**Background**

Small workshops that weld, rout and cut by water jet want to hand repeated tool work to a machine that one operator can look after. Arms of this reach are mostly built for long production runs and priced for them. We want to offer these shops a floor-mounted six-axis robot arm. Its drives and controller stand in a separate cabinet, which isn't part of this job.

**Goals**

- Carry 4 kg, with the payload's centre of gravity up to 100 mm from the centre of the tool face.
- Reach 1 m from the waist axis to the wrist centre.
- Bear 120 N downward at the tool face, which is the payload in a stop at 3 g.
- Turn at least ±150° at the waist and ±160° in the forearm's roll. Every axis reaches at least 120°/s.
- Return to a taught point within 0.1 mm.
- Hold its pose when the power fails.
- Let any motor or lead be replaced with the foot bolted down.

**Constraints**

- The foot bolts to existing machine plates with four M12 screws on a 222 mm square. It may cover 400 × 320 mm, sockets included.
- The tool face follows ISO 9409-1-40-4-M6.
- Supply is 230 V, and the motors together are rated at no more than 1,600 W.
- The arm weighs no more than 50 kg, so that a workshop hoist can set it down.
- It works indoors among dust and chips, and isn't washed down.
- We build 60 a year. The arm without its cabinet should cost us less than €12,000.
- We are a small machine builder with CNC mills, lathes, a sheet-metal corner and an assembly bench. Foundries, moulders, forges, welders, printing bureaus, platers and the usual drive and bearing dealers are within reach.

## Design

**What each joint has to hold**

I number the joints J1 (waist) to J6 (tool). The worst pose is the arm stretched out level. I estimate the links beyond the shoulder at 7.6, 7.1, 5.5 and 1.9 kg, with centres 0.25, 0.52, 0.73 and 0.88 m from J2. That makes 11.3 kg m, or 111 N m. The payload's centre lies 1.07 m out and adds 42 N m, so J2 holds 153 N m all day. The same sum gives 55 N m at J3, about 11 at J4, 9 at J5 and 4 at J6. J1 is upright and holds no weight, but it must swing about 17 kg m².

**Gearing without play**

A tenth of a millimetre at this reach rules out ordinary planetary gearboxes. Three arcminutes of backlash at the shoulder is 0.00087 × 966 = 0.8 mm at the tool face. All six joints therefore get bought strain wave reducers, each with its own output bearing.

- J1: 200 W, 0.64 N m × 2 × 81 × 0.7 gives a good 72 N m, with a peak of 215. That swings the stretched arm at 13 rad/s².
- J2: 750 W, 2.4 × 100 × 0.73 = 175 N m against 153.
- J3: 400 W, 87 N m against 55.
- J4: 100 W, 22 N m against 11.
- J5: 100 W, limited by its reducer to 11 N m against 9.
- J6: 50 W, 7.8 N m against 4.

The motors add up to exactly 1,600 W. All six have brakes.

**One plate beside the joints**

The upper arm could be a fork round both joints, or a single plate on one side. A fork needs a second plate and a second bearing at each joint, all in line. The single plate bolts straight to the output faces of J2 and J3, and the motors stand on the far side, on their axes. Its price is twist: the plate's middle is 57 mm beside the arm's plane, or 164 mm from the face of a tool turned sideways, so 120 N gives up to 20 N m. On the plate's section that is about 1 N/mm².

The plate is 30 thick. In its own plane, 227 N m from load and links on a section of about 120 × 26 is 4 N/mm², so stiffness decides. Sideways stiffness goes with the cube of thickness, so the pockets between the ribs are only 4 deep, and the 26 behind them keeps (26/30)³ = 65% of the full plate's.

Eight M8 screws on a 52 circle join the plate to the shoulder. At 27 N m each clamps about 17 kN, and friction holds 8 × 17,000 × 0.15 × 0.026 = 530 N m against a peak of 433. A dowel shares the torque.

**Sixteen leads through a turning waist**

Leads wound round the outside of a 250 mm drum would need 650 mm of slack for 300° of travel. Up the axis they only twist. That calls for a hollow reducer and puts the motor to one side. Beside the base it would enlarge the foot, so it stands in the turret, shaft down, with a 2:1 belt to the hollow input.

The twist is taken over 0.29 m between two ties. At 170° that is nearly 590° a metre, and sheathed torsion cable bears about 360. In the waist the leads are therefore loose cores in braid. They end in plugs under the turret's lid, fifteen of them at one plug plate. A fixed acetal tube keeps them off the fast input shaft.

At the shoulder, a 280 mm loop bridges a gap that varies from 142 to 251 mm.

**A forearm that rolls past its own motor**

J4 also has a hollow reducer, because the wrist's leads run through it. They twist 180° over 0.17 m, about 1,060° a metre, so here too they are loose cores in braid. Their life, here and in the waist, must be tested before release. J4's motor lies alongside. The forearm's root is cranked 43 mm off the roll axis and sweeps a radius of 100 or more from 131 mm ahead of J3. With its flange on the front of the belt box at 60, the 78 mm motor would end at 138 and be struck. Sunk 9 mm into the box, it ends at 129.

**Wrist drives kept slim**

A motor on J5's own axis would stand some 80 mm outside the forearm's cover. It lies across the forearm instead, 160 mm back, and drives J5 by a belt under the far cover. J6 could be driven from the forearm through bevel gears, but a 40 mm motor fits inside the 64 mm wrist body, straight on its gearbox. Only its two thin leads then cross J5, in a loose turn under the near cover.

J5's reducer locates the wrist. The ball bearing in the opposite prong floats, so the two don't fight.

**Milled from solid**

Thirteen housings, links and covers are particular to this arm. Castings would need patterns for each, paid back over 60 arms a year, and would still go on the mill for their bores. Neither way is costed yet. As drawn, twelve are milled and one is turned, all from 6061-T6, then anodised red. Steel would weigh nearly three times as much and endanger the 50 kg. Most deep corners have an 11 mm radius for a stout cutter. The box lid, roll cover, socket plate and plug plate are laser-cut 5052 sheet. The tool flange is stainless 303, since tools are changed on it often.

**If the waist overruns**

The controller stops J1 at ±170°. At ±171.5° a screw head under the turret meets a steel pin, 16 across, in the drum. Peak torque gives 215/0.108 = 2 kN at up to 30 mm above its seat: 60 N m on 402 mm³ is 149 N/mm², below the 235 at which S235 yields. In a crash at speed the pin is meant to bend and spare the reducers. It bends fully at 235 × 16³/6 = 160 N m, or at least 5.3 kN at the screw; whether their bearings stand that is still to be worked out.

**Order of assembly, and getting back in**

The base is wired while open. The turret, with its reducer and shoulder housing, is bolted on from below; the waist motor is lowered in with its belt. Upper arm, elbow, forearm and wrist follow outward. Leads pass the bores with bare contacts, which click into their housings afterwards.

To change the waist motor or its belt, the lid comes off, the plugs are parted and the motor lifts out. For the belt, the harness's tie on the axis is cut as well, so that the belt passes over the loose ends.

**Check against the brief**

- 4 kg, centre 100 mm out: met by calculation; J5 (9 of 11 N m) and J2 (153 of 175) are closest.
- Reach: met, 146 + 435 + √(400² + 140²) = 1,005 mm against 1,000.
- 120 N at the tool face: the drives meet it, with 227 of 433 N m at J2 and 13 of 23 at J5. In a real stop the links brake too, which adds about 7 kg m² × 20 rad/s² = 140 N m at J2 and still stays below its peak. The reducers' bearings are still to be checked for tilting load. With the payload's centre 100 mm out, a 3 g stop asks 25 N m of J5 for the payload alone, above its peak of 23. This stays open: J5 needs a larger reducer, or the buyer must agree that such tools stop more gently.
- Travel: met, ±170° against ±150° and ±180° against ±160°.
- Speed: met by calculation. The slowest axis, J1, does 140°/s with its motor at 3,780 rpm, and 120°/s at 3,240. Both are above the 3,000 rpm at which 0.64 N m makes 200 W, so it can't give its full rated torque there all the time.
- 0.1 mm: to be tested. The one-sided arm is softest sideways, at an estimated 73 N/mm at the tool, not counting the reducers.
- Holding without power: to be tested with payload. J1 needs a brake too: on a level floor it would stay put without one, but a push could turn it. The brake bears at least the motor's rated 0.64 N m, which makes 0.64 × 2 × 81 = 104 N m at the waist, or a push of 93 N at the tool face of the stretched arm. It makes the motor 36 mm longer, 106 in all, so the turret's lid rises over it, though only there, because the upper arm passes close above the rest when it leans back, and 6 mm beside the rise. The board has six brake circuits.
- Motors and leads replaced in place: met, but the arm must be held up first, because the brakes are in the motors. A prop that slips drops up to 22 kg of links on the fitter, so the manual must call for the workshop hoist instead, with a sling round the links beyond the joint until its new motor is in. The waist's reducer and stop pin do need the foot unbolted, because the screws that hold the turret on the base are reached from below.
- Foot: met, 346 × 274 mm over sockets and turret disc against 400 × 320, with 14 mm holes for M12 on 222.
- Tool face: met, four M6 on 40.
- Supply: met, 230 V and 1,600 W.
- Mass: the budget is 37.5 kg. Adding up the links with catalogue drives gives 43. Both are under 50; to be weighed.
- Dust and chips: to be tested. Belts and plugs are covered, but lids have no gaskets and grommets are slit. If dust gets in, the lids and covers need gaskets, which aren't in the model yet.
- Cost at 60 a year: not costed. Milling without patterns, stock servos and reducers, and sheet lids should serve it, but quotes for the bought parts and the milling hours must first be added up against €12,000.

Two tight spots remain: the tool motor's leads have 6 mm to turn in, and the elbow stops at 135° so that the wrist's leads clear the upper arm. The tool motor's maker has yet to confirm that the 1.3 mm cores bear so tight a turn.

design.py (build123d, millimetres) builds the pieces and their assembly, and ends with product, the parts list, where each made piece names the folder of its shop programs. Its other words: bodies: what moves as one, the first standing still; joins: how the copies of a body hold; joints: a tree, each at 0 in the pose drawn; stops: copies that meet at the end of a range; couples: gears, screws, belts and cables; cables: drawn only; order: each copy with the way it comes from, and how far; show: about six seconds of the product at work; stands: false if it is held, hung or bolted down; mounted: what a wall, door or bench holds; yearly: how many are made in a year; spec: the ratings, loads, sizes and flows of such a product; drives: what moves each axis; tools: tool points with their payload. Part 1 of 4:

FILE: design.py
"""Six-axis arm: 4 kg at a reach of one metre, milled from 6061 and anodised red."""

import functools
import math
from collections import namedtuple

from build123d import *


# ---------------------------------------------------------------- skeleton and pose
SHOULDER_X, SHOULDER_Z = 146, 317   # J2, from the foot of J1
ARM = 435                           # J2 to J3
OFFSET = 140                        # J3 to J4, square to it
FORE = 400                          # along J4, from above J3 to J5
WAIST, LEAN, RISE, BEND = 3.5, 11.3, 6.3, 101.5


def polar(radius, angle, at=(0, 0)):
    return at[0] + radius * math.cos(math.radians(angle)), at[1] + radius * math.sin(math.radians(angle))


def ring(circle, count, first=0, at=(0, 0)):
    return [polar(circle / 2, first + 360 * k / count, at) for k in range(count)]


def grid(us, vs):
    return [(u, v) for u in us for v in vs]


def mirrored(half):
    """A closed outline that is symmetric about its first axis, from the half on the plus side."""
    return [*half, *((u, -v, *rest) for u, v, *rest in reversed(half))]


# ---------------------------------------------------------------- standards
PITCH = {3: 0.5, 4: 0.7, 5: 0.8, 6: 1, 8: 1.25, 10: 1.5}
TAP_DRILL = {3: 2.5, 4: 3.3, 5: 4.2, 6: 5, 8: 6.8, 10: 8.5}
CLEARANCE = {3: 3.4, 4: 4.5, 5: 5.5, 6: 6.6, 8: 9, 10: 11}
COUNTERBORE = {3: 6.5, 4: 8, 5: 10, 6: 11, 8: 15, 10: 18}
CAP_HEAD = {3: 5.5, 4: 7, 5: 8.5, 6: 10, 8: 13, 10: 16}      # ISO 4762
KEY = {8: (3, 1.2), 14: (5, 2), 22: (6, 2.5)}                # DIN 6885: width, and height above the shaft
FIT, LEAD_IN = 0.04, 0.5                                     # play that comes off a pilot; chamfer at its mouth
DOWEL, DOWEL_LENGTH = 6, 16                                  # ISO 2338
DOWEL_SEAT, DOWEL_SLOT = DOWEL_LENGTH / 2 + 1, 1             # depth for its free end; one that only clocks has a slot, so much longer than wide
WASHER = {4: (4.3, 9, 0.8), 5: (5.3, 10, 1)}                 # ISO 7089
CORD, CORD_GROOVE = 2, (2.7, 1.5)                            # O-rings behind the reducers of J2 and J3, squeezed 25%
PILOT_CORD, PILOT_GROOVE = 1.5, (2, 1.15)                    # O-rings round their motors' pilots and under the guide tubes, squeezed 23%
ZERO_PIN = 5                                                 # a gauge pin through two reamed holes finds the zero of J1 or J5
SADDLE, SADDLE_FLOOR, SADDLE_TUNNEL, SADDLE_THREAD = (13, 8, 6), 2, 1.1, 6   # screw-on mount for a cable tie
BRACKET, BRACKET_THICK, BRACKET_BEND = (17, 20), 2, 2        # each leg's length and width of the angle that the waist's harness is tied to
BRACKET_HOLES, BRACKET_TIE, BRACKET_NOTCH = [(11.5, -5.5), (11.5, 5.5)], 12, (4, 3)
POST, POST_STUD, POST_THREAD = 5.5, 6, 8                     # M3 hexagon spacer
# Latching crimp plugs as mated, and the ears by which they snap into a plate
Plug = namedtuple("Plug", "width thick length latch")
POWER_PLUG, ENCODER_PLUG, SENSOR_PLUG = Plug(19, 11.5, 34, 3), Plug(13, 7.5, 25, 2), Plug(5.5, 3.5, 12, 0)
ARM_POWER_PLUG, ARM_SIGNAL_PLUG = POWER_PLUG._replace(width=48.5), ENCODER_PLUG._replace(width=44)
EAR, EAR_LENGTH, EAR_THICK, EAR_BARB, PLUG_STOP, PLUG_PLAY = 2.2, 9, 0.8, 0.6, 1.2, 0.3
TIE, TIE_HEAD, TIE_AT = (2.5, 0.9), 4.5, 12                  # the cable tie round a pack of plugs, and how far from their ends it lies
MAGNET, RING_MAGNET, GLUE = (6, 3), (10, 3), 0.1             # what the home switches sense, and the play for its glue
GROMMET_GRIP = 0.6                                           # how much larger than its hole a rubber plug is
BELT_PITCH, BELT_WIDTH, BELT_BACK, PITCH_LINE = 5, 9, 1.7, 0.57   # HTD 5M
GROOVE, GROOVE_DEPTH, TOOTH_TIP = 3.2, 2.2, 0.5              # HTD 5M; the tip's radius clears the root of the belt's tooth
PULLEY_WIDTH, CHEEK = 13, 1.5

# ---------------------------------------------------------------- bought drives
# Servos mount by the usual flanges: 100 frame (95 on 115), 60 frame (50 on 70; the case of J3 is wider), 40 frame (30 on 46)
Motor = namedtuple("Motor", "frame length flange pilot boss circle screw shaft reach outlet")
WAIST_MOTOR = Motor(60, 106, 7, 50, 3, 70, 4, 14, 30, 6)
SHOULDER_MOTOR = Motor(100, 127, 12, 95, 3, 115, 8, 22, 45, 7)
ELBOW_MOTOR = Motor(68, 111, 8, 50, 3, 70, 5, 14, 30, 7)
ROLL_MOTOR = Motor(60, 78, 9, 50, 3, 70, 4, 14, 25, 6)       # flat type with brake
BEND_MOTOR = Motor(40, 100, 5, 30, 2.5, 46, 3, 8, 25, 6)
TOOL_MOTOR = Motor(40, 87, 5, 30, 2.5, 46, 3, 8, 25, 2.5)
MOTOR_SEAT = 4
TIE_BOLTS = {SHOULDER_MOTOR: [(27, 45), (-45, 27), (-27, -45), (45, -27)], ELBOW_MOTOR: grid((-17, 17), (-30, 30))}   # in the rear caps

# Strain wave units, measured from the output face; inside the housings
Reducer = namedtuple("Reducer", "output body flange front back spigot end circle count screw out_circle out_count out_screw seal pin")
Pin = namedtuple("Pin", "d length radius angle")             # the dowel that clocks an output, and shares its torque with the screws
SHOULDER_GEAR = Reducer(80, 113, 138, 44, 58, 90, 63, 125, 12, 6, 52, 8, 8, 100, Pin(6, 16, 34, 0))
ELBOW_GEAR = Reducer(62, 86, 107, 36, 48, 67, 52, 96, 10, 5, 40, 8, 6, 75, Pin(6, 16, 25.5, 22.5))
WAIST_GEAR = Reducer(118, 142, 142, 24, 48, 110, 52, 132, 12, 5, 100, 8, 6, None, Pin(6, 16, 52, 90))
ROLL_GEAR = Reducer(75, 90, 90, 16, 38, 66, 44, 83, 12, 3, 62, 8, 4, None, Pin(4, 12, 31, 0))
BEND_GEAR = Reducer(40, 62, 80, 14, 22, 56, 26, 71, 8, 3, 27, 6, 4, None, Pin(3, 8, 15, 0))
TOOL_PIN, PIN_ROOM = Pin(3, 10, 10.5, 0), 0.5
DIAMOND_LAND, DIAMOND_SHANK, DIAMOND_PRESS = 1, 2, 0.02      # the tool flange's is a diamond pin, pressed in up to its head
Hollow = namedtuple("Hollow", "pilot shaft bore end tube hub")   # output pilot, input shaft, its bore and end, guide tube's bore, pulley's hub
WAIST_BORE, ROLL_BORE = Hollow(88, 45, 36, 75, 30, 0), Hollow(48, 30, 21, 64, 16, 9)
OUTPUT_PILOT, SHAFT_FLAT, PULLEY_HUB = 3, 1, 42
TUBE_FLANGE, TUBE_RELIEF = 3, 0.4                            # the seat is deeper than pilot and flange, so the screws clamp metal to metal
TUBE_SEAT = OUTPUT_PILOT + TUBE_FLANGE + TUBE_RELIEF
SMALL_TEETH, LARGE_TEETH, WAIST_BELT, ROLL_BELT = 20, 40, 290, 340
BEND_SMALL_TEETH, BEND_LARGE_TEETH, BEND_BELT = 14, 28, 425
SENSOR, SENSOR_HOLE, SENSOR_SEAT = (27, 10, 6), -5, 3.5      # flat magnetic switch, which senses at its tip
SENSOR_PEG_AT, SENSOR_PEG, PEG_HOLE = 7, (2.4, 2), (2.5, 3)  # a peg under it keeps it from turning on its screw


def pulley_radius(teeth):
    return round(teeth * BELT_PITCH / math.tau - PITCH_LINE, 2)


def belt_centres(length, small, large):
    free = length - (small + large) * BELT_PITCH / 2
    step = (large - small) * BELT_PITCH / math.pi
    return round((free + math.sqrt(free**2 - 2 * step**2)) / 4, 1)


def motor_holes(motor, at=(0, 0)):
    return ring(motor.circle, 4, 45, at)


def case_holes(gear, at=(0, 0)):
    return ring(gear.circle, gear.count, 0 if gear is SHOULDER_GEAR else 180 / gear.count, at)


def output_holes(gear, at=(0, 0)):
    return ring(gear.out_circle, gear.out_count, 0 if gear is ELBOW_GEAR else 180 / gear.out_count, at)


def pin_hole(pin, at=(0, 0), hand=1):
    return [polar(pin.radius, hand * pin.angle, at)]


# ---------------------------------------------------------------- base
DRUM, DRUM_TOP, DRUM_WALL, FLOOR, BLEND = 250, 96, 6, 5, 11
BOX_BACK, BOX_HALF, BOX_TOP, BOX_WALL, LID = -200, 78, 75, 6, 2
LID_SCREWS = grid((-194.5, -121), (-71.5, 71.5))
FOOT_HOLE, FOOT_SQUARE, FOOT_PAD, RIB_TOP, RIB_END, RIB_BLEND = 14, 222, 18, 34, 165, 3
FOOT = mirrored([(90, 48), (164, 27, 6), (181, 13, 14)])     # along the diagonal and across it
FOOT_WELL = mirrored([(90, 41), (170, 20), (200, 32)])
BOX_WELL = (-160, -95)                                       # the rear lugs have no rib against the box
PEDESTAL, PEDESTAL_BORE, PEDESTAL_TOP, PEDESTAL_WEB, CABLE_SLOT = 120, 70, 32, 8, 26
# A screw's head under the turret meets a soft steel pin in the drum, which bends in a crash and is then renewed
STOP_SCREW, STOP_RADIUS, STOP_BOSS, STOP_BOSS_TOP = 10, 108, 30, 48
STOP_PIN, STOP_PIN_LENGTH, STOP_PIN_SEAT, STOP_PIN_PRESS = 16, 60, 30, 0.03
STOP_ANGLE = round(180 - 2 * math.degrees(math.asin((CAP_HEAD[STOP_SCREW] + STOP_PIN) / 4 / STOP_RADIUS)), 1)
WAIST_ZERO, HARNESS = polar(131, 152), (25, 17)              # the bundle of sixteen leads through the waist
LEDGE_TOP, LEDGE_HALF, BOARD_X = 12, 46, -159.5
BOARD = (64, 116, 1.6)
BOARD_HOLES = grid((-17, 17), (-53, 53))
RELAY_HEIGHT = 25.5                                          # SR2M force-guided relay
CELL_AT, CELL_HOLES, CELL_HOLE = (-20, -44), [(-6, 2.75), (6, 49.23)], 2.64   # Keystone 2460 AA holder, from its plus pin
BOARD_PLUGS = {"Supply": (8, 37), "Signals": (8, 12), "Brakes": (8, -19.5), "Backup": (8, -39.5), "Stop": (24, 0),
               "Shoulder sensor": (-23, 40), "Elbow sensor": (-23, 28.5), "Roll sensor": (-23, 17)}
EARTH, EARTH_RING = (-170, -65), 0.8
SOCKET_Z, SOCKETS_Y, SOCKET_SQUARE, SOCKET_PLATE = 49, (-27, 27), 30, 3   # harness, bracket and its screws pass over the relays
SOCKET_BODY, SOCKET_FLANGE, SOCKET_BARREL = (27, 14), 2, (30, 9)
SOCKET_SCREWS = [(y + a, SOCKET_Z + b) for y in SOCKETS_Y for a, b in grid(*[(-SOCKET_SQUARE / 2, SOCKET_SQUARE / 2)] * 2)]
SOCKET_PLATE_SCREWS = grid((-57, 57), (22, 62))
SOCKET_WINDOW, CABLE_WINDOW = (98, 42), 34
BOX_BRACKET_SCREWS, BOX_BRACKET_WALL = [(HARNESS[0] / 2 + u, SOCKET_Z + v) for u, v in BRACKET_HOLES], 9   # beside the way into the drum

# ---------------------------------------------------------------- turret
DISC, DISC_BOTTOM, DISC_TOP, SKIRT, SKIRT_TOP = 274, 91, 115, 254, 102
TIER, TIER_TOP, EDGE = 234, 160, 3
EDGE_CUTTER, DISC_RUN_OUTS, TIER_RUN_OUTS = 20, [26.5], [24.5, 143]   # rounded edges stop short of nose and lid
TIER_BLOCK = [(-42, -125, 4), (50, -125, 4), (50, 125, 4), (-42, 125, 4)]
NOSE_BACK, NOSE_TOP = 45, 205
NOSE = mirrored([(NOSE_BACK, 75, 3), (106, 39, 12), (141, 39, 5)])
LEDGE_HOLES, LEDGE_HOLE, LEDGE_ROOF = [(31, -95), (31, 95)], 26, 8
HUB, HUB_BOTTOM = 152, PEDESTAL_TOP + WAIST_GEAR.back
TUB = mirrored([(0, 47), (-86, 47, 6), (-117, 10, 6)])       # holds the belt's tub and the stop screw
TUB_FLOOR, BAY_FLOOR, TURRET_SADDLE, TURRET_SADDLE_TURN = 92, 108, (7, -63.5), 10
# The plug plate stands on four posts over the waist's pulley; every lead from the base ends above it
PLUG_PLATE, PLUG_PLATE_THICK, PLUG_PLATE_SLOT = ((-33, 31), (-62, 62)), 3, 30
PLATE_POSTS, PLATE_POST = grid((-28, 26), (-57, 57)), 45
PLATE_BRACKET_SCREWS = [(HARNESS[1] / 2 + u, v) for u, v in BRACKET_HOLES]
SIGNAL_ROW, POWER_ROW, WAIST_COLUMN, ARM_COLUMN, SHOULDER_COLUMN = 33, 46.5, -14.5, -1, 12.5
PLATE_PLUGS = {"Waist plug": (POWER_PLUG, (WAIST_COLUMN, POWER_ROW)), "Waist encoder plug": (ENCODER_PLUG, (WAIST_COLUMN, SIGNAL_ROW)),
               "Shoulder plug": (POWER_PLUG, (SHOULDER_COLUMN, POWER_ROW)), "Shoulder encoder plug": (ENCODER_PLUG, (SHOULDER_COLUMN, SIGNAL_ROW)),
               "Arm power plug": (ARM_POWER_PLUG, (ARM_COLUMN, -POWER_ROW)), "Arm signal plug": (ARM_SIGNAL_PLUG, (ARM_COLUMN, -SIGNAL_ROW))}
NOSE_WAY = (60, -31)                                         # the shoulder switch's lead goes down into the nose, behind the neck
NOSE_WAY_Z, NOSE_WAY_BORE, HOOD_NOTCH = 184, (12, 20), 18    # and from there under the lid
BAY = mirrored([(39, 34, 11), (32, 50), (32, 72, 11), (-46, 72, 11), (-46, 56), (-130, 56)])
TIER_WALL, SIDE_ROOM_TOP, SCREW_BOSS = 6, 146, 11
SIDE_ROOM_FROM, FRONT_ROOM_FROM, LEDGE_ROOM_FROM = 61, 38, 76
NOSE_ROOM, NOSE_ROOM_X, NOSE_ROOM_TOP = (44, 56), 102, 189
NECK_SCREWS, NECK_DOWELS = grid((90, 114), (-17, 17)), [(78, 0), (132, 0)]
WAIST_MOTOR_X = -belt_centres(WAIST_BELT, SMALL_TEETH, LARGE_TEETH)
WAIST_PLATE = mirrored([(32, 50, 4), (-22, 50, 4), (-32, 40, 4)])     # about the motor's axis
WAIST_PLATE_THICK, WAIST_PLATE_SLOTS, SLOT_TRAVEL = 6, grid((-12, 14), (-40, 40)), 4
SHAFT_WELL = 24                                              # clears the motor's key over the slots' whole travel
SHAFT_WELL_FLOOR = BAY_FLOOR + WAIST_PLATE_THICK - WAIST_MOTOR.reach - 1
HOOD_FOOT, HOOD_TOP, HOOD_DECK, HOOD_WALL = TIER_TOP + EDGE, 204, 188, 3
HOOD = mirrored([(NOSE_BACK - 0.3, 75, 3), (-66, 75, 6), (-79, 60, 9), (-130, 60)])
PLINTH = mirrored([*reversed(NOSE[:3]), *HOOD[1:4]])          # under nose and lid, blended into the tier
CREST_BACK, CREST_HALF, RAMP = -63, 50, (-48, -31)
HOOD_FRONT_SCREWS, HOOD_REAR_SCREWS, HOOD_SINK = [(36, -68), (36, 68)], [(-59, -68), (-59, 68)], 2
HOOD_FRONT_THREAD, HOOD_REAR_THREAD = 12, 13
HOOD_CREST_ROOM = mirrored([(39, 50, 7), (29, 56), (29, 71, 7), (-27, 71, 7), (-27, 46), (-59, 46, 7)])
HUMP, HUMP_X, HUMP_TOP = (79, 72), -65.5, 225                # over the waist motor and its brake; the upper arm passes beside it

# ---------------------------------------------------------------- shoulder and upper arm
SHOULDER, HOUSING_HALF, BREAK = 146, 35, 1
NECK = (-76, -6)                                             # its back and front at the foot, from J2
SHOULDER_SENSOR = (-63, -89)
SHOULDER_MAGNET = (-82, 60)                                  # trips the switch as the arm nears its rear limit
OUTPUT_Y = -44                                               # output faces of J2 and J3
ARM_INNER, ARM_OUTER, BOSS_HEIGHT = -42, -72, 3
LOWER_HUB, UPPER_HUB, LOWER_BOSS, UPPER_BOSS = 156, 132, 100, 108
FRONT_EDGE, BACK_EDGE = (17, -43), (190, 199)                # where each leaves the lower hub and meets the upper
# Each cross of ribs: its lower and upper end at the front edge, then those at the back edge
CROSSES = [((34, 72), (33, 158), (-72, 56), (-84, 160)), ((31, 200), (30, 260), (-85, 188), (-81, 270)), ((30, 288), (22, 338), (-77, 292), (-66, 351))]
TOP_POCKET = [(8, 331), (8, 360), (-55, 360), (-55, 344)]    # above the last cross
RIB, POCKET_CORNER, POCKET_DEPTH = 6, 5.5, 4
HUB_POCKET_RIM, HUB_POCKET_DEPTH = 6, 24                     # in the outer half of each hub only, which carries no load
ARM_COVER_SCREWS = [(30, 328), (-66, 351), (41, 80), (-72, 50)]
ELBOW_SENSOR, ELBOW_SENSOR_TURN, SENSOR_WAY, SENSOR_WAY_HOLE = (19, 347), 71, (11, 316), 7
# The screws of four cable saddles and of the earth lug go in under the cover, and their tips show in the pockets
ARM_SADDLES, ARM_EARTH, ARM_THREAD = [(-20, z) for z in (132, 206, 262, 330)], (4, 110), 10
TRUNK, ELBOW_BRANCH, WRIST_BRANCH = 17, 13, 12               # the bundles across shoulder and elbow
CLAMP, CLAMP_AT, CLAMP_HOLES, CLAMP_SINK, CLAMP_GRIP = (38, 16, 12), (-25, 60), [(-13, 0), (13, 0)], 4.5, 0.6   # each half of the trunk's clamp, just inside the cover's mouth
COVER_LAND, COVER_CROWN, COVER_WALL = -76, -100, 3
# Each row: the back edge upward, then the front edge downward, three points on each arc
COVER_FOOT = [(-76, -13), (-91, 200), (-59, 424), (49, 401), (40, 206), (73, 23)]
COVER_TOP = [(-40, 10), (-62, 225), (-48, 411), (35, 393), (14, 200), (24, 35)]
COVER_CHANNEL = [(-35, -10), (-59, 225), (-41, 440), (40, 425), (11, 200), (25, 10)]
COVER_RELIEF = [(-68, 100), (-73, 200), (-66, 310), (24, 300), (24, 200), (31, 115)]
COVER_MOUTH = [(-42, 41), (17, 57)]
COVER_END = [(-100, -40), (-100, -30), (-78, -6), (-64, 28, 45), (*COVER_MOUTH[0], 12), COVER_MOUTH[1], (44, 60, 40), (72, 33), (100, 6), (100, -40)]
MOUTH_CORNER, LIP, LIP_CUTTER, LIP_MARGIN = 5, 2, 8, 10      # radii of walls and crown where the cables leave the cover

# ---------------------------------------------------------------- elbow and roll housing
ELBOW_TOP, ELBOW_FRONT = 65, 107
ELBOW = [(-57, ELBOW_TOP, 3), (ELBOW_FRONT, ELBOW_TOP, 2), (ELBOW_FRONT, 51, 8), (70, 4, 40), (58, -64, 60), (-65, -64, 60)]
ELBOW_RECESS, ELBOW_RECESS_DEPTH = [(-90, 56), (59, 56, 22), (59, -90), (-90, -90)], 10
GROMMET_AT, GROMMET_HOLE = (76, 49), 20
JACKING_HOLES = ring(ELBOW_GEAR.circle, 2, 110)              # screws put in these push the reducer off its seat
ELBOW_MAGNET = (75, 18)                                      # meets the switch with the forearm folded right down
ROLL_FOOT_SCREWS, ROLL_FOOT_SEAT = [(34, -24), (34, -6), (95, -22), (95, 22)], 54
ROLL_DOWELS = [(46, 20), (95, 0)]
ROLL, ROLL_BACK, ROLL_COVER = 115, 23, 2
ROLL_MOTOR_Y = belt_centres(ROLL_BELT, SMALL_TEETH, LARGE_TEETH)
BELT_BOX_FRONT, BELT_BOX_END, BELT_BOX_HALF, BELT_BOX_CHAMFER = 60, 129, 36, 8
ROLL_ROOM, ROLL_ROOM_FLOOR, ROLL_ROOM_END, ROLL_ROOM_HALF = 100, 54, 125, 29.5
ROLL_OUTPUT_X = 100
ROLL_MOTOR_X, BELT_BOX_FLOOR, ROLL_MOTOR_TRAVEL = 51, 45, 2  # the motor's flange lies sunk in the belt box
ROLL_MOTOR_PITCH, NUT_BAR = ROLL_MOTOR.circle / math.sqrt(2), (9, 5)
NUT_BAR_HOLES = [(-ROLL_MOTOR_PITCH / 2, 0), (ROLL_MOTOR_PITCH / 2, 0)]
ROLL_COVER_SCREWS = [*(polar(53.5, a) for a in (90, 135, 185, 270)), (112, -32.5), (112, 32.5)]
ROLL_COVER_HOLE, ROLL_SENSOR, ROLL_SENSOR_THREAD = 18, (92, -55), 6

# ---------------------------------------------------------------- forearm
RING, RING_BACK, RING_FRONT = 119, 108, 131
ROOT, ROOT_Z, ROOT_CONE, ROOT_TIP = 114, 43, (161, 217), 72
ROOT_SCREWS, ROOT_DOWELS = [polar(52, a) for a in (36, 72, 108, 144)], [(-20, 2), (20, 2)]
ROLL_MAGNET = polar(53, 235)                                 # meets the switch with the roll at zero
ROOT_WAY, ROOT_WAY_Z, ROOT_WAY_END = (18, 42), 12, 160
BEAM_BACK, BEAM_HALF, BEAM_SIDE, CRANK, SLOPE, TIP = 137, 37, 58, 46, 14, 96
BEAM_CORNER, KNEE_TOP, KNEE_BOTTOM, TIP_BLEND = 15, 180, 100, 20
RIM, RECESS_Y, WEB_Y, BEAM_ROOM = 7, 44, 37, (150, 293)
FORK_END, FORK_HALF = 300, 34
SIDE_COVER, SIDE_BEVEL, SIDE_WALL, SIDE_SEAT = 16, 6.5, 3, 7
SIDE_SCREWS = [(225, 77.6, 82), (141.5, 68, 160), (141.5, 13.5, 225), (351, -22.3, 256), (*polar(44.5, -14, (FORE, 0)), -14)]   # x, z, way out
BEND_CENTRES = belt_centres(BEND_BELT, BEND_SMALL_TEETH, BEND_LARGE_TEETH)
BEND_MOTOR_AT = polar(BEND_CENTRES, 180 - SLOPE, (FORE, 0))
BEND_PLATE, BEND_PLATE_SLOTS, BEND_WINDOW = (84, 48, 5), [(-33, -14), (-33, 14), (33, 0)], (54, 46)   # the front screw lies between the belt's runs
BEND_OUTPUT_Y, BEND_BELT_Y = 30, 63
WEB_SADDLE, PRONG_SADDLE, BEND_ZERO = (176, 46), (315, 6), (-34, 0)
WEB_POST_AT, WEB_POST = (193, 65), 60                        # the wrist's plugs are tied to it
SUPPORT, SUPPORT_SPIGOT, SUPPORT_FLANGE, SUPPORT_SCREWS = 78, 58, 5, ring(68, 4, 45)
# The reducer locates the wrist, so the 6805 opposite is bonded to its journal and free to slide in its support
BEARING, BEARING_PLAY, BEARING_FLOAT = (25, 37, 7), 0.02, 0.5

# ---------------------------------------------------------------- wrist and tool flange
WRIST_HALF, WRIST_FRONT, WRIST_BACK, WRIST_EDGE = 32, 64, 45, 2
WRIST_ROOM, WRIST_ROOM_END = (46, 50, 8.5), -28
LEAD_GROOVE, LEAD_GROOVE_Y = 17, -20                         # the tool motor's leads lie in it as the motor slides in
TRUNNION_PILOT, TRUNNION_FLANGE, TRUNNION_SHOULDER, TRUNNION_BORE = 38, (56, 4), (28, 10), 16
TRUNNION_END, SPIGOT_LENGTH = TRUNNION_SHOULDER[1] + BEARING[2] + 1, 4
TRUNNION_SCREWS = [polar(23.5, a) for a in (30, 150, 210, 330)]
GEARBOX_PLATE, GEARBOX_SPIGOT, GEARBOX_NOSE, GEARBOX_OUTPUT, GEARBOX_NOTCH = 13, (58, 2), (44, 24), (30, 27), 4
GEARBOX_SCREWS, FLANGE_SCREWS = grid((-27, 27), (-27, 27)), ring(17, 6, 30)
FLANGE, FLANGE_FROM, FLANGE_FACE = 50, 14, 43                # from the wrist body's face
FLANGE_CIRCLE, FLANGE_RECESS, FLANGE_PIN = 40, (25, 10.5), (6, 7)   # ISO 9409-1-40-4-M6, with 6.5 free over the screws' heads


# ================================================================ sketches and features
SECTION = {"X": Plane.YZ, "Y": Plane.XZ, "Z": Plane.XY}       # outlines lie in (y, z), (x, z) and (x, y)
WAY = {"X": Vector(1, 0, 0), "Y": Vector(0, 1, 0), "Z": Vector(0, 0, 1)}
CUT = Mode.SUBTRACT


def outline(corners):
    """A polygon of (u, v) or (u, v, corner radius)."""
    with BuildSketch() as sketch:
        with BuildLine():
            Polyline(*(corner[:2] for corner in corners), close=True)
        make_face()
        for u, v, *radius in corners:
            if radius:
                fillet(sketch.vertices().sort_by_distance((u, v, 0))[0], radius[0])
    return sketch.sketch


def disc(diameter, at=(0, 0)):
    with BuildSketch() as sketch, Locations(at):
        Circle(diameter / 2)
    return sketch.sketch


def block(us, vs, radius=0):
    """A rectangle between two values each way."""
    return outline([(u, v, radius) if radius else (u, v) for u, v in ((us[0], vs[0]), (us[1], vs[0]), (us[1], vs[1]), (us[0], vs[1]))])


def panel(width, height, radius=0, at=(0, 0)):
    return block((at[0] - width / 2, at[0] + width / 2), (at[1] - height / 2, at[1] + height / 2), radius)


def oblong(length, width, at=(0, 0), turn=0):
    with BuildSketch() as sketch, Locations(at):
        SlotOverall(length, width, rotation=turn)
    return sketch.sketch


def corners_of(region):
    """The sharp corners of a face, as (vertex, True if it is an outside corner)."""
    for vertex in region.vertices():
        spot = Vector(vertex)
        legs = [e.tangent_at(end) * (1 - 2 * end) for e in region.edges() for end in (0, 1) if (e @ end - spot).length < 1e-4]
        between = legs[0] + legs[1]
        if between.length > 0.05:
            yield vertex, region.is_inside(spot + between.normalized() * 0.05)


def merged(*outlines, less=(), within=None, inside=0, outside=0):
    """Outlines joined, trimmed, and rounded at their inside and outside corners."""
    with BuildSketch() as sketch:
        for shape in outlines:
            add(shape)
        for shape in less:
            add(shape, mode=CUT)
        if within:
            add(within, mode=Mode.INTERSECT)
        for radius, kind in ((inside, False), (outside, True)):
            sharp = [v for region in sketch.faces() for v, convex in corners_of(region) if convex == kind] if radius else []
            if sharp:
                fillet(sharp, radius)
    return sketch.sketch


def inset(shape, margin):
    with BuildSketch() as sketch:
        add(shape)
        offset(amount=-margin, kind=Kind.INTERSECTION)
    return sketch.sketch


def wrap(first, second, centres):
    """The figure that a belt makes round two wheels of these radii, the second on the u axis."""
    angle = math.degrees(math.acos((first - second) / centres))
    a, b, c, d = polar(first, angle), polar(second, angle, (centres, 0)), polar(second, -angle, (centres, 0)), polar(first, -angle)
    with BuildSketch() as sketch:
        with BuildLine():
            Line(a, b)
            ThreePointArc(b, (centres + second, 0), c)
            Line(c, d)
            ThreePointArc(d, (-first, 0), a)
        make_face()
    return sketch.sketch


def laid(shape, axis, at):
    return Pos(WAY[axis] * at) * (SECTION[axis] * shape)


def slab(shape, axis, start, end, mode=Mode.ADD):
    """Extrudes an outline along X, Y or Z, from start to end."""
    extrude(laid(shape, axis, start), amount=abs(end - start), dir=WAY[axis] * math.copysign(1, end - start), mode=mode)


def rim(part, axis, at):
    """The outer edges of the flat faces at that height."""
    flat = [f for f in part.faces().filter_by(SECTION[axis]) if abs(f.center().dot(WAY[axis]) - at) < 1e-4]
    return [edge for f in flat for edge in f.outer_wire().edges()]


def edged(shape, axis, start, end, bevel=0, radius=0, both=False):
    """A slab whose far end, or both, is chamfered or rounded."""
    with BuildPart() as part:
        slab(shape, axis, start, end)
        edges = rim(part, axis, end) + (rim(part, axis, start) if both else [])
        if bevel:
            chamfer(edges, bevel)
        else:
            fillet(edges, radius)
    return part.part


def turned(profile, mode=Mode.ADD):
    """Revolves a profile of (diameter, z) about Z."""
    revolve(Plane.XZ * outline([(d / 2, z) for d, z in profile]), Axis.Z, mode=mode)


def on(side, at, points=((0, 0),)):
    """Places on a face that looks toward side ("+Z", "-Y", ...), their z out of the metal."""
    sign, axis = int(side[0] + "1"), side[1]
    plane = SECTION[axis]
    return [Plane(plane.from_local_coords(p[:2]) + WAY[axis] * at, plane.x_dir, WAY[axis] * sign).location for p in points]


def drilled(places, diameter, depth):
    with Locations(*places):
        Cylinder(diameter / 2, depth, align=(Align.CENTER, Align.CENTER, Align.MAX), mode=CUT)


def pointed(places, diameter, depth):
    """A blind hole that ends in the drill's point."""
    drilled(places, diameter, depth)
    with Locations(*places), Locations((0, 0, -depth)):
        Cone(0, diameter / 2, 0.3 * diameter, align=(Align.CENTER, Align.CENTER, Align.MAX), mode=CUT)


def seat(places, diameter, depth):
    """A bored seat with its lead-in."""
    drilled(places, diameter, depth)
    with Locations(*places):
        Cone(diameter / 2, diameter / 2 + LEAD_IN, LEAD_IN, align=(Align.CENTER, Align.CENTER, Align.MAX), mode=CUT)


def tapped(places, size, depth, through=False):
    """A thread at its major diameter; a blind one is drilled three pitches deeper."""
    drilled(places, size, depth)
    if not through:
        drilled(places, TAP_DRILL[size], depth + 3 * PITCH[size])


def bolted(places, size, depth, head=0):
    """A clearance hole, counterbored for the head."""
    drilled(places, CLEARANCE[size], depth)
    if head:
        drilled(places, COUNTERBORE[size], head)


def dowel_slot(side, at, middle, diameter, depth, turn=0):
    """A slot of the dowel's width, H8, that points at the pilot or at the other dowel, so their distance is free."""
    slab(oblong(diameter + DOWEL_SLOT, diameter, middle, turn), side[1], at, at - int(side[0] + "1") * depth, CUT)


def pin_seat(side, at, pin, axis=(0, 0), hand=1):
    """A link's slot for the dowel that stands in a reducer's output."""
    dowel_slot(side, at, *pin_hole(pin, axis, hand), pin.d, pin.length / 2 + PIN_ROOM, hand * pin.angle)


def dowel_pair(side, at, points):
    """The seats of two dowels that stand in the mating piece: a reamed hole that locates, and a slot that clocks."""
    hole, slot = points
    drilled(on(side, at, [hole]), DOWEL, DOWEL_SEAT)
    dowel_slot(side, at, slot, DOWEL, DOWEL_SEAT, math.degrees(math.atan2(slot[1] - hole[1], slot[0] - hole[0])))


def magnet_pocket(places, size=MAGNET):
    drilled(places, size[0] + GLUE, size[1])


def sensor_screw(at, turn=0):
    return [polar(SENSOR_HOLE, turn, at)]


def sensor_peg(at, turn=0):
    return [polar(SENSOR_PEG_AT, turn, at)]


# ================================================================ base
def box_outline(back=BOX_BACK):
    return block((back, 0), (-BOX_HALF, BOX_HALF), 3)


def make_base():
    diagonals = [Rot(0, 0, 45 + 90 * k) for k in range(4)]
    drum, box, crest = disc(DRUM), box_outline(), RIB_TOP + RIB_BLEND
    box_room = (BOX_BACK + BOX_WALL, -DRUM / 2)
    with BuildPart() as base:
        # four lugs, each a pad between two ribs that climb to the drum, or at the rear between one such rib and the box
        slab(merged(drum, box, *(turn * outline(FOOT) for turn in diagonals), inside=BLEND), "Z", 0, crest)
        revolve(Plane.XZ * outline([(DRUM / 2, crest), (DRUM / 2, RIB_TOP, RIB_BLEND), (RIB_END, FOOT_PAD), (2 * RIB_END, FOOT_PAD), (2 * RIB_END, crest)]), Axis.Z, mode=CUT)
        for turn in diagonals:
            slab(merged(turn * outline(FOOT_WELL), less=[drum], outside=BLEND), "Z", FOOT_PAD, crest, CUT)
        slab(block(BOX_WELL, (-FOOT_SQUARE / 2, FOOT_SQUARE / 2)), "Z", FOOT_PAD, crest, CUT)
        slab(merged(drum, box, inside=BLEND), "Z", 0, BOX_TOP)
        slab(drum, "Z", 0, DRUM_TOP)
        drilled(on("+Z", FOOT_PAD, grid(*[(-FOOT_SQUARE / 2, FOOT_SQUARE / 2)] * 2)), FOOT_HOLE, FOOT_PAD)
        # the drum's room, with the waist reducer's pedestal, a web from that to each lug, and the stop pin's boss
        room, webs = disc(DRUM - 2 * DRUM_WALL), [turn * panel(DRUM, PEDESTAL_WEB) for turn in diagonals[:2]]
        stop = block((STOP_RADIUS - STOP_BOSS / 2, DRUM), (-STOP_BOSS / 2, STOP_BOSS / 2), BLEND)
        slab(room, "Z", STOP_BOSS_TOP, DRUM_TOP, CUT)
        slab(merged(room, less=[stop], outside=BLEND), "Z", PEDESTAL_TOP, STOP_BOSS_TOP, CUT)
        slab(merged(room, less=[*webs, stop, disc(PEDESTAL)], outside=BLEND), "Z", FLOOR, PEDESTAL_TOP, CUT)
        drilled(on("+Z", STOP_BOSS_TOP, [(STOP_RADIUS, 0)]), STOP_PIN, STOP_PIN_SEAT)
        seat(on("+Z", PEDESTAL_TOP), WAIST_BORE.pilot, TUBE_SEAT)
        pin_seat("+Z", PEDESTAL_TOP, WAIST_GEAR.pin)
        slab(merged(disc(PEDESTAL_BORE), block((-PEDESTAL / 2 - BLEND, 0), (-CABLE_SLOT / 2, CABLE_SLOT / 2))), "Z", FLOOR, PEDESTAL_TOP, CUT)
        bolted(on("-Z", 0, output_holes(WAIST_GEAR)), WAIST_GEAR.out_screw, PEDESTAL_TOP, 7)
        # junction box: ledges for the board, a window for the sockets, a way into the drum
        slab(block(box_room, (BOX_WALL - BOX_HALF, BOX_HALF - BOX_WALL), BLEND), "Z", LEDGE_TOP, BOX_TOP, CUT)
        slab(block(box_room, (-LEDGE_HALF, LEDGE_HALF), BLEND), "Z", FLOOR, LEDGE_TOP, CUT)
        slab(panel(*SOCKET_WINDOW, BLEND, (0, SOCKET_Z)), "X", BOX_BACK, box_room[0], CUT)
        slab(disc(CABLE_WINDOW, (0, SOCKET_Z)), "X", box_room[1], box_room[1] + DRUM_WALL + 2, CUT)
        tapped(on("+Z", BOX_TOP, LID_SCREWS), 4, 10)
        drilled(on("+Z", BOX_TOP, [WAIST_ZERO]), ZERO_PIN, 2 * ZERO_PIN)
        tapped(on("+Z", LEDGE_TOP, [(BOARD_X + x, y) for x, y in BOARD_HOLES]), 3, 7.5)
        tapped(on("+Z", LEDGE_TOP, [EARTH]), 4, LEDGE_TOP, through=True)
        tapped(on("-X", BOX_BACK, SOCKET_PLATE_SCREWS), 4, BOX_WALL, through=True)
        tapped(on("-X", box_room[1], BOX_BRACKET_SCREWS), 3, BOX_BRACKET_WALL, through=True)
    return base.part


def stop_pin_profile():
    size, length = STOP_PIN + STOP_PIN_PRESS, STOP_PIN_LENGTH
    return [(0, 0), (size - 2 * LEAD_IN, 0), (size, 3 * LEAD_IN), (size, length - LEAD_IN), (size - 2 * LEAD_IN, length), (0, length)]


def make_stop_pin():
    """From hot-rolled bar and left soft: it stands the drive's peak, and yields before the arm's bearings do."""
    with BuildPart() as pin:
        turned(stop_pin_profile())
    return pin.part


def make_box_lid():
    with BuildPart() as lid:
        slab(merged(box_outline(BOX_BACK - SOCKET_PLATE), less=[disc(DRUM + 1), block((-DRUM / 4, DRUM), (-DRUM, DRUM))], outside=1), "Z", 0, LID)
        bolted(on("+Z", LID, LID_SCREWS), 4, LID)
        bolted(on("+Z", LID, [WAIST_ZERO]), ZERO_PIN, LID)
    return lid.part


def make_socket_plate():
    with BuildPart() as plate:
        slab(block((1 - BOX_HALF, BOX_HALF - 1), (1, BOX_TOP - 0.3), 2), "Z", 0, SOCKET_PLATE)
        drilled(on("+Z", SOCKET_PLATE, [(y, SOCKET_Z) for y in SOCKETS_Y]), SOCKET_BARREL[0] + 1, SOCKET_PLATE)
        bolted(on("+Z", SOCKET_PLATE, SOCKET_PLATE_SCREWS), 4, SOCKET_PLATE)
        tapped(on("+Z", SOCKET_PLATE, SOCKET_SCREWS), 3, SOCKET_PLATE, through=True)
    return plate.part


def tie_notches(along):
    """A notch in each edge of the bracket, at that place along it."""
    (wide, deep), half = BRACKET_NOTCH, BRACKET[1] / 2
    return [panel(2 * deep, wide, 1, (side * half, along)) for side in (-1, 1)]


def make_harness_bracket():
    """One at each end of the length that twists with the waist; the bundle lies against the back of the upright leg."""
    (leg, width), thick = BRACKET, BRACKET_THICK
    with BuildPart() as bracket:
        slab(outline([(0, 0, BRACKET_BEND + thick), (leg, 0), (leg, thick), (thick, thick, BRACKET_BEND), (thick, leg), (0, leg)]), "Y", -width / 2, width / 2)
        for notch in tie_notches(BRACKET_TIE):
            slab(notch, "X", 0, thick, CUT)
        bolted(on("+Z", thick, BRACKET_HOLES), 3, thick)
    return bracket.part


def make_board():
    with BuildPart() as board:
        slab(panel(*BOARD[:2]), "Z", 0, BOARD[2])
        drilled(on("+Z", BOARD[2], BOARD_HOLES), 3.2, BOARD[2])
        drilled(on("+Z", BOARD[2], [(CELL_AT[0] + x, CELL_AT[1] + y) for x, y in CELL_HOLES]), CELL_HOLE, BOARD[2])
    return board.part


# ================================================================ turret
def hood_outline():
    return merged(outline(HOOD), within=disc(TIER), outside=4)


def bay_outline():
    return merged(outline(BAY), within=disc(TIER - 2 * TIER_WALL), outside=BLEND)


def side_room(*zones):
    """What lies within the tier's wall and the ledge's in these zones, less a boss for the reducer's two nearest screws."""
    under_ledge = inset(outline([corner[:2] for corner in TIER_BLOCK]), TIER_WALL + 1)
    x, y = max(case_holes(WAIST_GEAR), key=lambda at: at[1])
    boss = oblong(2 * abs(x) + SCREW_BOSS, SCREW_BOSS, (0, y))
    return merged(disc(TIER - 2 * TIER_WALL), under_ledge, less=[boss], within=merged(*zones), outside=BLEND)


def beyond(y, x=-DISC):
    return block((x, DISC), (y, DISC))


def rounded_step(shape, diameter, bottom, top, run_outs):
    """A round step with a rounded top edge, which runs out at these angles to either side."""
    with BuildPart() as step:
        for angle in run_outs:
            slab(merged(shape, within=outline([(0, 0), polar(DISC, -angle), polar(DISC, angle)])), "Z", top - EDGE, top)
            with BuildPart(mode=CUT), Locations(*((*polar((diameter + EDGE_CUTTER) / 2 - EDGE, side * angle), top - EDGE) for side in (-1, 1))):
                Cylinder(EDGE_CUTTER / 2, 2 * EDGE)
                Torus(EDGE_CUTTER / 2, EDGE + 0.02, mode=CUT)
        add(edged(shape, "Z", bottom, top, radius=EDGE))
    return step.part


def coved(shape, step):
    """The foot of a wall that stands on a step, blended into it as far as that is flat."""
    flat = step.faces().sort_by(Axis.Z)[-1]
    floor = round(flat.center().Z)
    with BuildPart() as foot:
        slab(disc(2 * DISC), "Z", floor - EDGE, floor)
        slab(shape, "Z", floor, floor + 2 * EDGE)
        fillet(foot.faces().filter_by(Plane.XY).sort_by(Axis.Z)[1].inner_wires()[0].edges(), EDGE)
        slab(merged(Pos(0, 0, -floor) * flat, shape), "Z", floor, floor + EDGE, Mode.INTERSECT)
    return foot.part


def make_turret():
    nose, hub = outline(NOSE), merged(disc(HUB), outline(TUB), inside=BLEND)
    tier = merged(disc(TIER), outline(TIER_BLOCK), nose, inside=BLEND - 2)
    plinth = merged(outline(PLINTH), within=merged(disc(TIER), beyond(-DISC, 0)), outside=4)
    with BuildPart() as turret:
        for step, wall in ((rounded_step(disc(DISC), DISC, DISC_BOTTOM, DISC_TOP, DISC_RUN_OUTS), tier), (rounded_step(tier, TIER, DISC_TOP + EDGE, TIER_TOP, TIER_RUN_OUTS), plinth)):
            add(step)
            add(coved(wall, step))
        slab(nose, "Z", HOOD_FOOT, NOSE_TOP)
        drilled(on("+Z", TIER_TOP, LEDGE_HOLES), LEDGE_HOLE, TIER_TOP - SIDE_ROOM_TOP)
        drilled(on("+Z", DISC_TOP, [WAIST_ZERO]), ZERO_PIN, DISC_TOP - DISC_BOTTOM)
        tapped(on("+Z", HOOD_FOOT, HOOD_FRONT_SCREWS), 4, HOOD_FRONT_THREAD)
        tapped(on("+Z", HOOD_FOOT, HOOD_REAR_SCREWS), 4, HOOD_REAR_THREAD)
        # underside: a skirt over the drum, the reducer's hub, and rooms for cables and screws
        slab(disc(SKIRT), "Z", DISC_BOTTOM, SKIRT_TOP, CUT)
        slab(hub, "Z", HUB_BOTTOM, SKIRT_TOP)
        # the side rooms break through square to the bay's walls, so the cables' windows have no sharp edge
        rooms = {SIDE_ROOM_TOP: side_room(beyond(SIDE_ROOM_FROM), merged(beyond(FRONT_ROOM_FROM, 0), less=[disc(HUB)])),
                 TIER_TOP - LEDGE_ROOF: side_room(beyond(LEDGE_ROOM_FROM))}
        for top, room in rooms.items():
            slab(room, "Z", HUB_BOTTOM, top, CUT)
            slab(room.mirror(Plane.XZ), "Z", HUB_BOTTOM, top, CUT)
        slab(panel(*NOSE_ROOM, BLEND, (NOSE_ROOM_X, 0)), "Z", SKIRT_TOP, NOSE_ROOM_TOP, CUT)
        seat(on("-Z", HUB_BOTTOM), WAIST_GEAR.spigot, WAIST_GEAR.end - WAIST_GEAR.back + 0.5)
        tapped(on("-Z", HUB_BOTTOM, case_holes(WAIST_GEAR)), WAIST_GEAR.screw, 13)
        tapped(on("-Z", HUB_BOTTOM, [(-STOP_RADIUS, 0)]), STOP_SCREW, 19)
        # the bay of the waist motor, and the tub of its belt
        slab(bay_outline(), "Z", BAY_FLOOR, HOOD_FOOT, CUT)
        slab(Rot(0, 0, 180) * wrap(37, 22, -WAIST_MOTOR_X), "Z", TUB_FLOOR, BAY_FLOOR, CUT)
        drilled(on("+Z", TUB_FLOOR), 68, TUB_FLOOR - HUB_BOTTOM)
        drilled(on("+Z", TUB_FLOOR, [(WAIST_MOTOR_X, 0)]), SHAFT_WELL, TUB_FLOOR - SHAFT_WELL_FLOOR)
        tapped(on("+Z", BAY_FLOOR, [TURRET_SADDLE]), 3, SADDLE_THREAD)
        tapped(on("+Z", BAY_FLOOR, PLATE_POSTS), 3, POST_THREAD)
        tapped(on("+Z", BAY_FLOOR, [(WAIST_MOTOR_X + x, y) for x, y in WAIST_PLATE_SLOTS]), 5, 9.5)
        bolted(on("+Z", NOSE_TOP, NECK_SCREWS), 10, NOSE_TOP - NOSE_ROOM_TOP)
        drilled(on("+Z", NOSE_TOP, NECK_DOWELS), DOWEL, DOWEL_LENGTH / 2)
        drilled(on("+Z", NOSE_TOP, [NOSE_WAY]), SENSOR_WAY_HOLE, NOSE_TOP - NOSE_WAY_Z)
        pointed(on("-X", NOSE_BACK, [(NOSE_WAY[1], NOSE_WAY_Z)]), *NOSE_WAY_BORE)
    return turret.part


def make_turret_lid():
    half = HOOD[1][1] + 2
    with BuildPart() as lid:
        slab(hood_outline(), "Z", HOOD_FOOT, HOOD_TOP)
        # the deck behind the crest, and a ramp down to it on each side
        slab(block((-TIER, CREST_BACK), (-half, half)), "Z", HOOD_DECK, HOOD_TOP, CUT)
        above = 2 * HOOD_TOP - HOOD_DECK
        ramp = outline([(-TIER, HOOD_DECK), (RAMP[0], HOOD_DECK, EDGE + 1), (2 * RAMP[1] - RAMP[0], above), (-TIER, above)])
        for side in (-1, 1):
            add(edged(ramp, "Y", side * half, side * CREST_HALF, radius=EDGE), mode=CUT)
        add(edged(panel(*HUMP, BLEND + HOOD_WALL, (HUMP_X, 0)), "Z", HOOD_DECK - HOOD_WALL, HUMP_TOP, radius=EDGE))
        slab(bay_outline(), "Z", HOOD_FOOT, HOOD_DECK - HOOD_WALL, CUT)
        slab(outline(HOOD_CREST_ROOM), "Z", HOOD_FOOT, HOOD_TOP - HOOD_WALL, CUT)
        slab(panel(HUMP[0] - 2 * HOOD_WALL, HUMP[1] - 2 * HOOD_WALL, BLEND, (HUMP_X, 0)), "Z", HOOD_FOOT, HUMP_TOP - HOOD_WALL, CUT)
        slab(panel(HOOD_NOTCH, HOOD_NOTCH, at=(NOSE_BACK, NOSE_WAY[1])), "Z", HOOD_FOOT, NOSE_WAY_Z + NOSE_WAY_BORE[0] / 2, CUT)
        bolted(on("+Z", HOOD_TOP, HOOD_FRONT_SCREWS), 4, HOOD_TOP - HOOD_FOOT, HOOD_SINK)
        bolted(on("+Z", HOOD_DECK, HOOD_REAR_SCREWS), 4, HOOD_DECK - HOOD_FOOT, HOOD_SINK)
    return lid.part


def make_waist_motor_plate():
    with BuildPart() as plate:
        slab(outline(WAIST_PLATE), "Z", 0, WAIST_PLATE_THICK)
        seat(on("+Z", WAIST_PLATE_THICK), WAIST_MOTOR.pilot, WAIST_PLATE_THICK)
        tapped(on("+Z", WAIST_PLATE_THICK, motor_holes(WAIST_MOTOR)), WAIST_MOTOR.screw, WAIST_PLATE_THICK, through=True)
        for at in WAIST_PLATE_SLOTS:
            slab(oblong(CLEARANCE[5] + SLOT_TRAVEL, CLEARANCE[5], at), "Z", 0, WAIST_PLATE_THICK, CUT)
    return plate.part


def make_plug_plate():
    """Its slot is open toward the motor, so the unplugged harness comes out of it, and through the waist's belt, while the plate stays."""
    thick = PLUG_PLATE_THICK
    slot = oblong(DRUM + PLUG_PLATE_SLOT, PLUG_PLATE_SLOT, (-DRUM / 2, 0))
    with BuildPart() as plate:
        slab(merged(block(*PLUG_PLATE), less=[slot], outside=3), "Z", 0, thick)
        for kind, middle in PLATE_PLUGS.values():
            slab(panel(kind.width + 2 * EAR + PLUG_PLAY, kind.thick + PLUG_PLAY, 1, middle), "Z", 0, thick, CUT)
        bolted(on("+Z", thick, PLATE_POSTS), 3, thick)
        tapped(on("+Z", thick, PLATE_BRACKET_SCREWS), 3, thick, through=True)
    return plate.part

def gear_room(gear, motor, motor_y):
    """The bore of a cup reducer from the near side, and its motor's seat, with a step for the O-ring, on the far side."""
    floor, (wide, deep) = OUTPUT_Y + gear.back, PILOT_GROOVE
    seat(on("-Y", -HOUSING_HALF), gear.flange + 1, floor + HOUSING_HALF)
    seat(on("-Y", floor), gear.spigot, gear.end - gear.back + 1)
    drilled(on("+Y", motor_y), min(gear.spigot, motor.pilot), motor_y - floor)
    drilled(on("+Y", motor_y), motor.pilot + 2 * wide, deep)
    seat(on("+Y", motor_y - deep), motor.pilot, MOTOR_SEAT - deep)
    tapped(on("-Y", floor, case_holes(gear)), gear.screw, motor_y - floor, through=True)
    tapped(on("+Y", motor_y, motor_holes(motor)), motor.screw, motor.screw + 7)


def make_shoulder_housing():
    foot = NOSE_TOP - SHOULDER_Z
    with BuildPart() as housing:
        shape = merged(disc(SHOULDER), outline([(NECK[0], foot), (NECK[1], foot), (NECK[1], 0), (-SHOULDER / 2, 0)]), inside=BLEND + 2)
        add(edged(shape, "Y", -HOUSING_HALF, HOUSING_HALF, bevel=BREAK, both=True))
        gear_room(SHOULDER_GEAR, SHOULDER_MOTOR, HOUSING_HALF)
        tapped(on("-Z", foot, [(x - SHOULDER_X, y) for x, y in NECK_SCREWS]), 10, 22)
        dowel_pair("-Z", foot, [(x - SHOULDER_X, y) for x, y in NECK_DOWELS])
        tapped(on("-Y", -HOUSING_HALF, sensor_screw(SHOULDER_SENSOR)), 3, 8)
        drilled(on("-Y", -HOUSING_HALF, sensor_peg(SHOULDER_SENSOR)), *PEG_HOLE)
    return housing.part


# ================================================================ upper arm
def arm_outline():
    low = [polar(LOWER_HUB / 2, edge[0]) for edge in (FRONT_EDGE, BACK_EDGE)]
    high = [polar(UPPER_HUB / 2, edge[1], (0, ARM)) for edge in (FRONT_EDGE, BACK_EDGE)]
    with BuildSketch() as sketch:
        with BuildLine():
            ThreePointArc(low[1], (0, -LOWER_HUB / 2), low[0])
            TangentArc(low[0], high[0], tangent=polar(1, FRONT_EDGE[0] + 90))
            ThreePointArc(high[0], (0, ARM + UPPER_HUB / 2), high[1])
            TangentArc(low[1], high[1], tangent=polar(1, BACK_EDGE[0] - 90))
        make_face()
    return merged(sketch.sketch, inside=BLEND + 1)


def crossing(cross):
    front_low, front_high, back_low, back_high = map(Vector, cross)
    rising, falling = front_high - back_low, back_high - front_low
    return tuple(front_low + falling * ((back_low - front_low).cross(rising).Z / falling.cross(rising).Z))[:2]


def rib_pockets():
    """The hexagons and triangles between three crosses of ribs."""
    middles = [crossing(cross) for cross in CROSSES]
    cells = [[CROSSES[0][0], middles[0], CROSSES[0][2]], [middles[-1], *TOP_POCKET]]
    for low, high, under, over in zip(CROSSES, CROSSES[1:], middles, middles[1:]):
        cells += [[under, low[1], high[0], over, high[2], low[3]], [low[0], low[1], under], [low[2], under, low[3]]]
    cells.append([CROSSES[-1][2], middles[-1], CROSSES[-1][3]])
    return [merged(inset(outline(cell), RIB / 2), outside=POCKET_CORNER) for cell in cells]


def make_upper_arm():
    boss_top, web = ARM_OUTER - BOSS_HEIGHT, ARM_INNER - POCKET_DEPTH - ARM_OUTER
    with BuildPart() as arm:
        add(edged(arm_outline(), "Y", ARM_INNER, ARM_OUTER, bevel=1, both=True))
        for pocket in rib_pockets():
            slab(pocket, "Y", ARM_INNER, ARM_INNER - POCKET_DEPTH, CUT)
        for gear, hub, boss, at in ((SHOULDER_GEAR, LOWER_HUB, LOWER_BOSS, (0, 0)), (ELBOW_GEAR, UPPER_HUB, UPPER_BOSS, (0, ARM))):
            loaded = [disc(gear.output + 2 * HUB_POCKET_RIM, at), block((-hub, hub), (0, ARM))]
            slab(merged(disc(hub - 2 * HUB_POCKET_RIM, at), less=loaded, outside=BLEND), "Y", ARM_INNER, ARM_INNER - HUB_POCKET_DEPTH, CUT)
            add(edged(disc(boss, at), "Y", ARM_OUTER, boss_top, bevel=BOSS_HEIGHT - 0.5))
            seat(on("+Y", ARM_INNER, [at]), gear.output, ARM_INNER - OUTPUT_Y)
            pin_seat("+Y", OUTPUT_Y, gear.pin, at, -1)
            bolted(on("-Y", boss_top, output_holes(gear, at)), gear.out_screw, OUTPUT_Y - boss_top, gear.out_screw + 1)
        bolted(on("+Y", ARM_INNER, ARM_COVER_SCREWS), 4, ARM_INNER - ARM_OUTER, 5.5)
        tapped(on("+Y", ARM_INNER, sensor_screw(ELBOW_SENSOR, ELBOW_SENSOR_TURN)), 3, 8)
        drilled(on("+Y", ARM_INNER, sensor_peg(ELBOW_SENSOR, ELBOW_SENSOR_TURN)), *PEG_HOLE)
        tapped(on("-Y", ARM_OUTER, [(CLAMP_AT[0] + x, CLAMP_AT[1] + z) for x, z in CLAMP_HOLES]), 4, 12)
        drilled(on("+Y", ARM_INNER, [SENSOR_WAY]), SENSOR_WAY_HOLE, ARM_INNER - ARM_OUTER)
        magnet_pocket(on("+Y", ARM_INNER, [SHOULDER_MAGNET]))
        for size, points in ((3, ARM_SADDLES), (4, [ARM_EARTH])):
            tapped(on("-Y", ARM_OUTER, points), size, web, through=True)
            bolted(on("-Y", ARM_OUTER, points), size, web - ARM_THREAD)
    return arm.part


def bow(row):
    with BuildSketch() as sketch:
        with BuildLine():
            ThreePointArc(*row[:3])
            Line(row[2], row[3])
            ThreePointArc(*row[3:])
            Line(row[5], row[0])
        make_face()
    return sketch.sketch


def cover_lips():
    """At each mouth, the line just outside the crown's inner edge along which that edge is rounded."""
    share = COVER_WALL / (COVER_LAND - COVER_CROWN)
    upper = [Vector(top) * (1 - share) + Vector(foot) * share for top, foot in zip(COVER_TOP[2:4], COVER_FOOT[2:4])]
    lips = []
    for start, end in (map(Vector, COVER_MOUTH), reversed(upper)):
        along = (end - start).normalized()
        out = along.cross(WAY["Z"]) * (LIP_CUTTER / 2 - LIP)
        lips.append([tuple(spot + out)[:2] for spot in (start + along * LIP_MARGIN, end - along * LIP_MARGIN)])
    return lips


def lip_relief(length):
    """What a radius takes off an edge beside the x axis, under z = 0, with a round run-out at each end."""
    half = merged(block((0, LIP_CUTTER / 2), (-LIP, LIP)), less=[disc(2 * LIP + 0.04, (LIP_CUTTER / 2, -LIP))])
    with BuildPart() as relief:
        slab(merged(half, half.mirror(Plane.YZ)), "X", 0, length)
        for x, turn in ((0, 0), (length, 180)):
            revolve(Pos(x, 0, 0) * Rot(0, 0, turn) * (Plane.YZ * half), Axis((x, 0, 0), (0, 0, 1)), 180)
    return relief.part


def make_arm_cover():
    with BuildPart() as cover:
        loft([laid(bow(COVER_FOOT), "Y", COVER_LAND), laid(bow(COVER_TOP), "Y", COVER_CROWN)], ruled=True)
        slab(bow(COVER_FOOT), "Y", ARM_OUTER, COVER_LAND)
        slab(outline(COVER_END), "Y", ARM_OUTER, COVER_CROWN, CUT)
        slab(merged(bow(COVER_CHANNEL), outline(COVER_END), inside=MOUTH_CORNER), "Y", ARM_OUTER, COVER_CROWN + COVER_WALL, CUT)
        for (x0, z0), (x1, z1) in cover_lips():
            add(Plane((x0, COVER_CROWN + COVER_WALL, z0), (x1 - x0, 0, z1 - z0), WAY["Y"]) * lip_relief(math.hypot(x1 - x0, z1 - z0)), mode=CUT)
        slab(merged(bow(COVER_RELIEF), outside=BLEND), "Y", ARM_OUTER, (ARM_OUTER + COVER_CROWN) / 2, CUT)
        drilled(on("+Y", ARM_OUTER, [(0, ARM)]), UPPER_BOSS + 2, BOSS_HEIGHT + 0.5)
        tapped(on("+Y", ARM_OUTER, ARM_COVER_SCREWS), 4, 6.7)
    return cover.part


# ================================================================ elbow and roll housing
def make_elbow_housing():
    motor_y = HOUSING_HALF - ELBOW_RECESS_DEPTH
    with BuildPart() as elbow:
        add(edged(outline(ELBOW), "Y", HOUSING_HALF, -HOUSING_HALF, bevel=1))
        slab(outline(ELBOW_RECESS), "Y", motor_y, HOUSING_HALF, CUT)
        gear_room(ELBOW_GEAR, ELBOW_MOTOR, motor_y)
        tapped(on("+Y", motor_y, JACKING_HOLES), ELBOW_GEAR.screw, motor_y - OUTPUT_Y - ELBOW_GEAR.back, through=True)
        drilled(on("-Y", -HOUSING_HALF, [GROMMET_AT]), GROMMET_HOLE, 2 * HOUSING_HALF)
        magnet_pocket(on("-Y", -HOUSING_HALF, [ELBOW_MAGNET]))
        # the roll housing's screws are reached from below
        bolted(on("-Z", -ELBOW_TOP, ROLL_FOOT_SCREWS), 6, 2 * ELBOW_TOP, ELBOW_TOP + ROLL_FOOT_SEAT)
        drilled(on("+Z", ELBOW_TOP, ROLL_DOWELS), DOWEL, DOWEL_LENGTH / 2)
    return elbow.part


def belt_box_outline():
    end, half, corner = BELT_BOX_END, BELT_BOX_HALF, BELT_BOX_CHAMFER
    return outline(mirrored([(0, half), (end - corner, half, 3), (end, half - corner, 3)]))
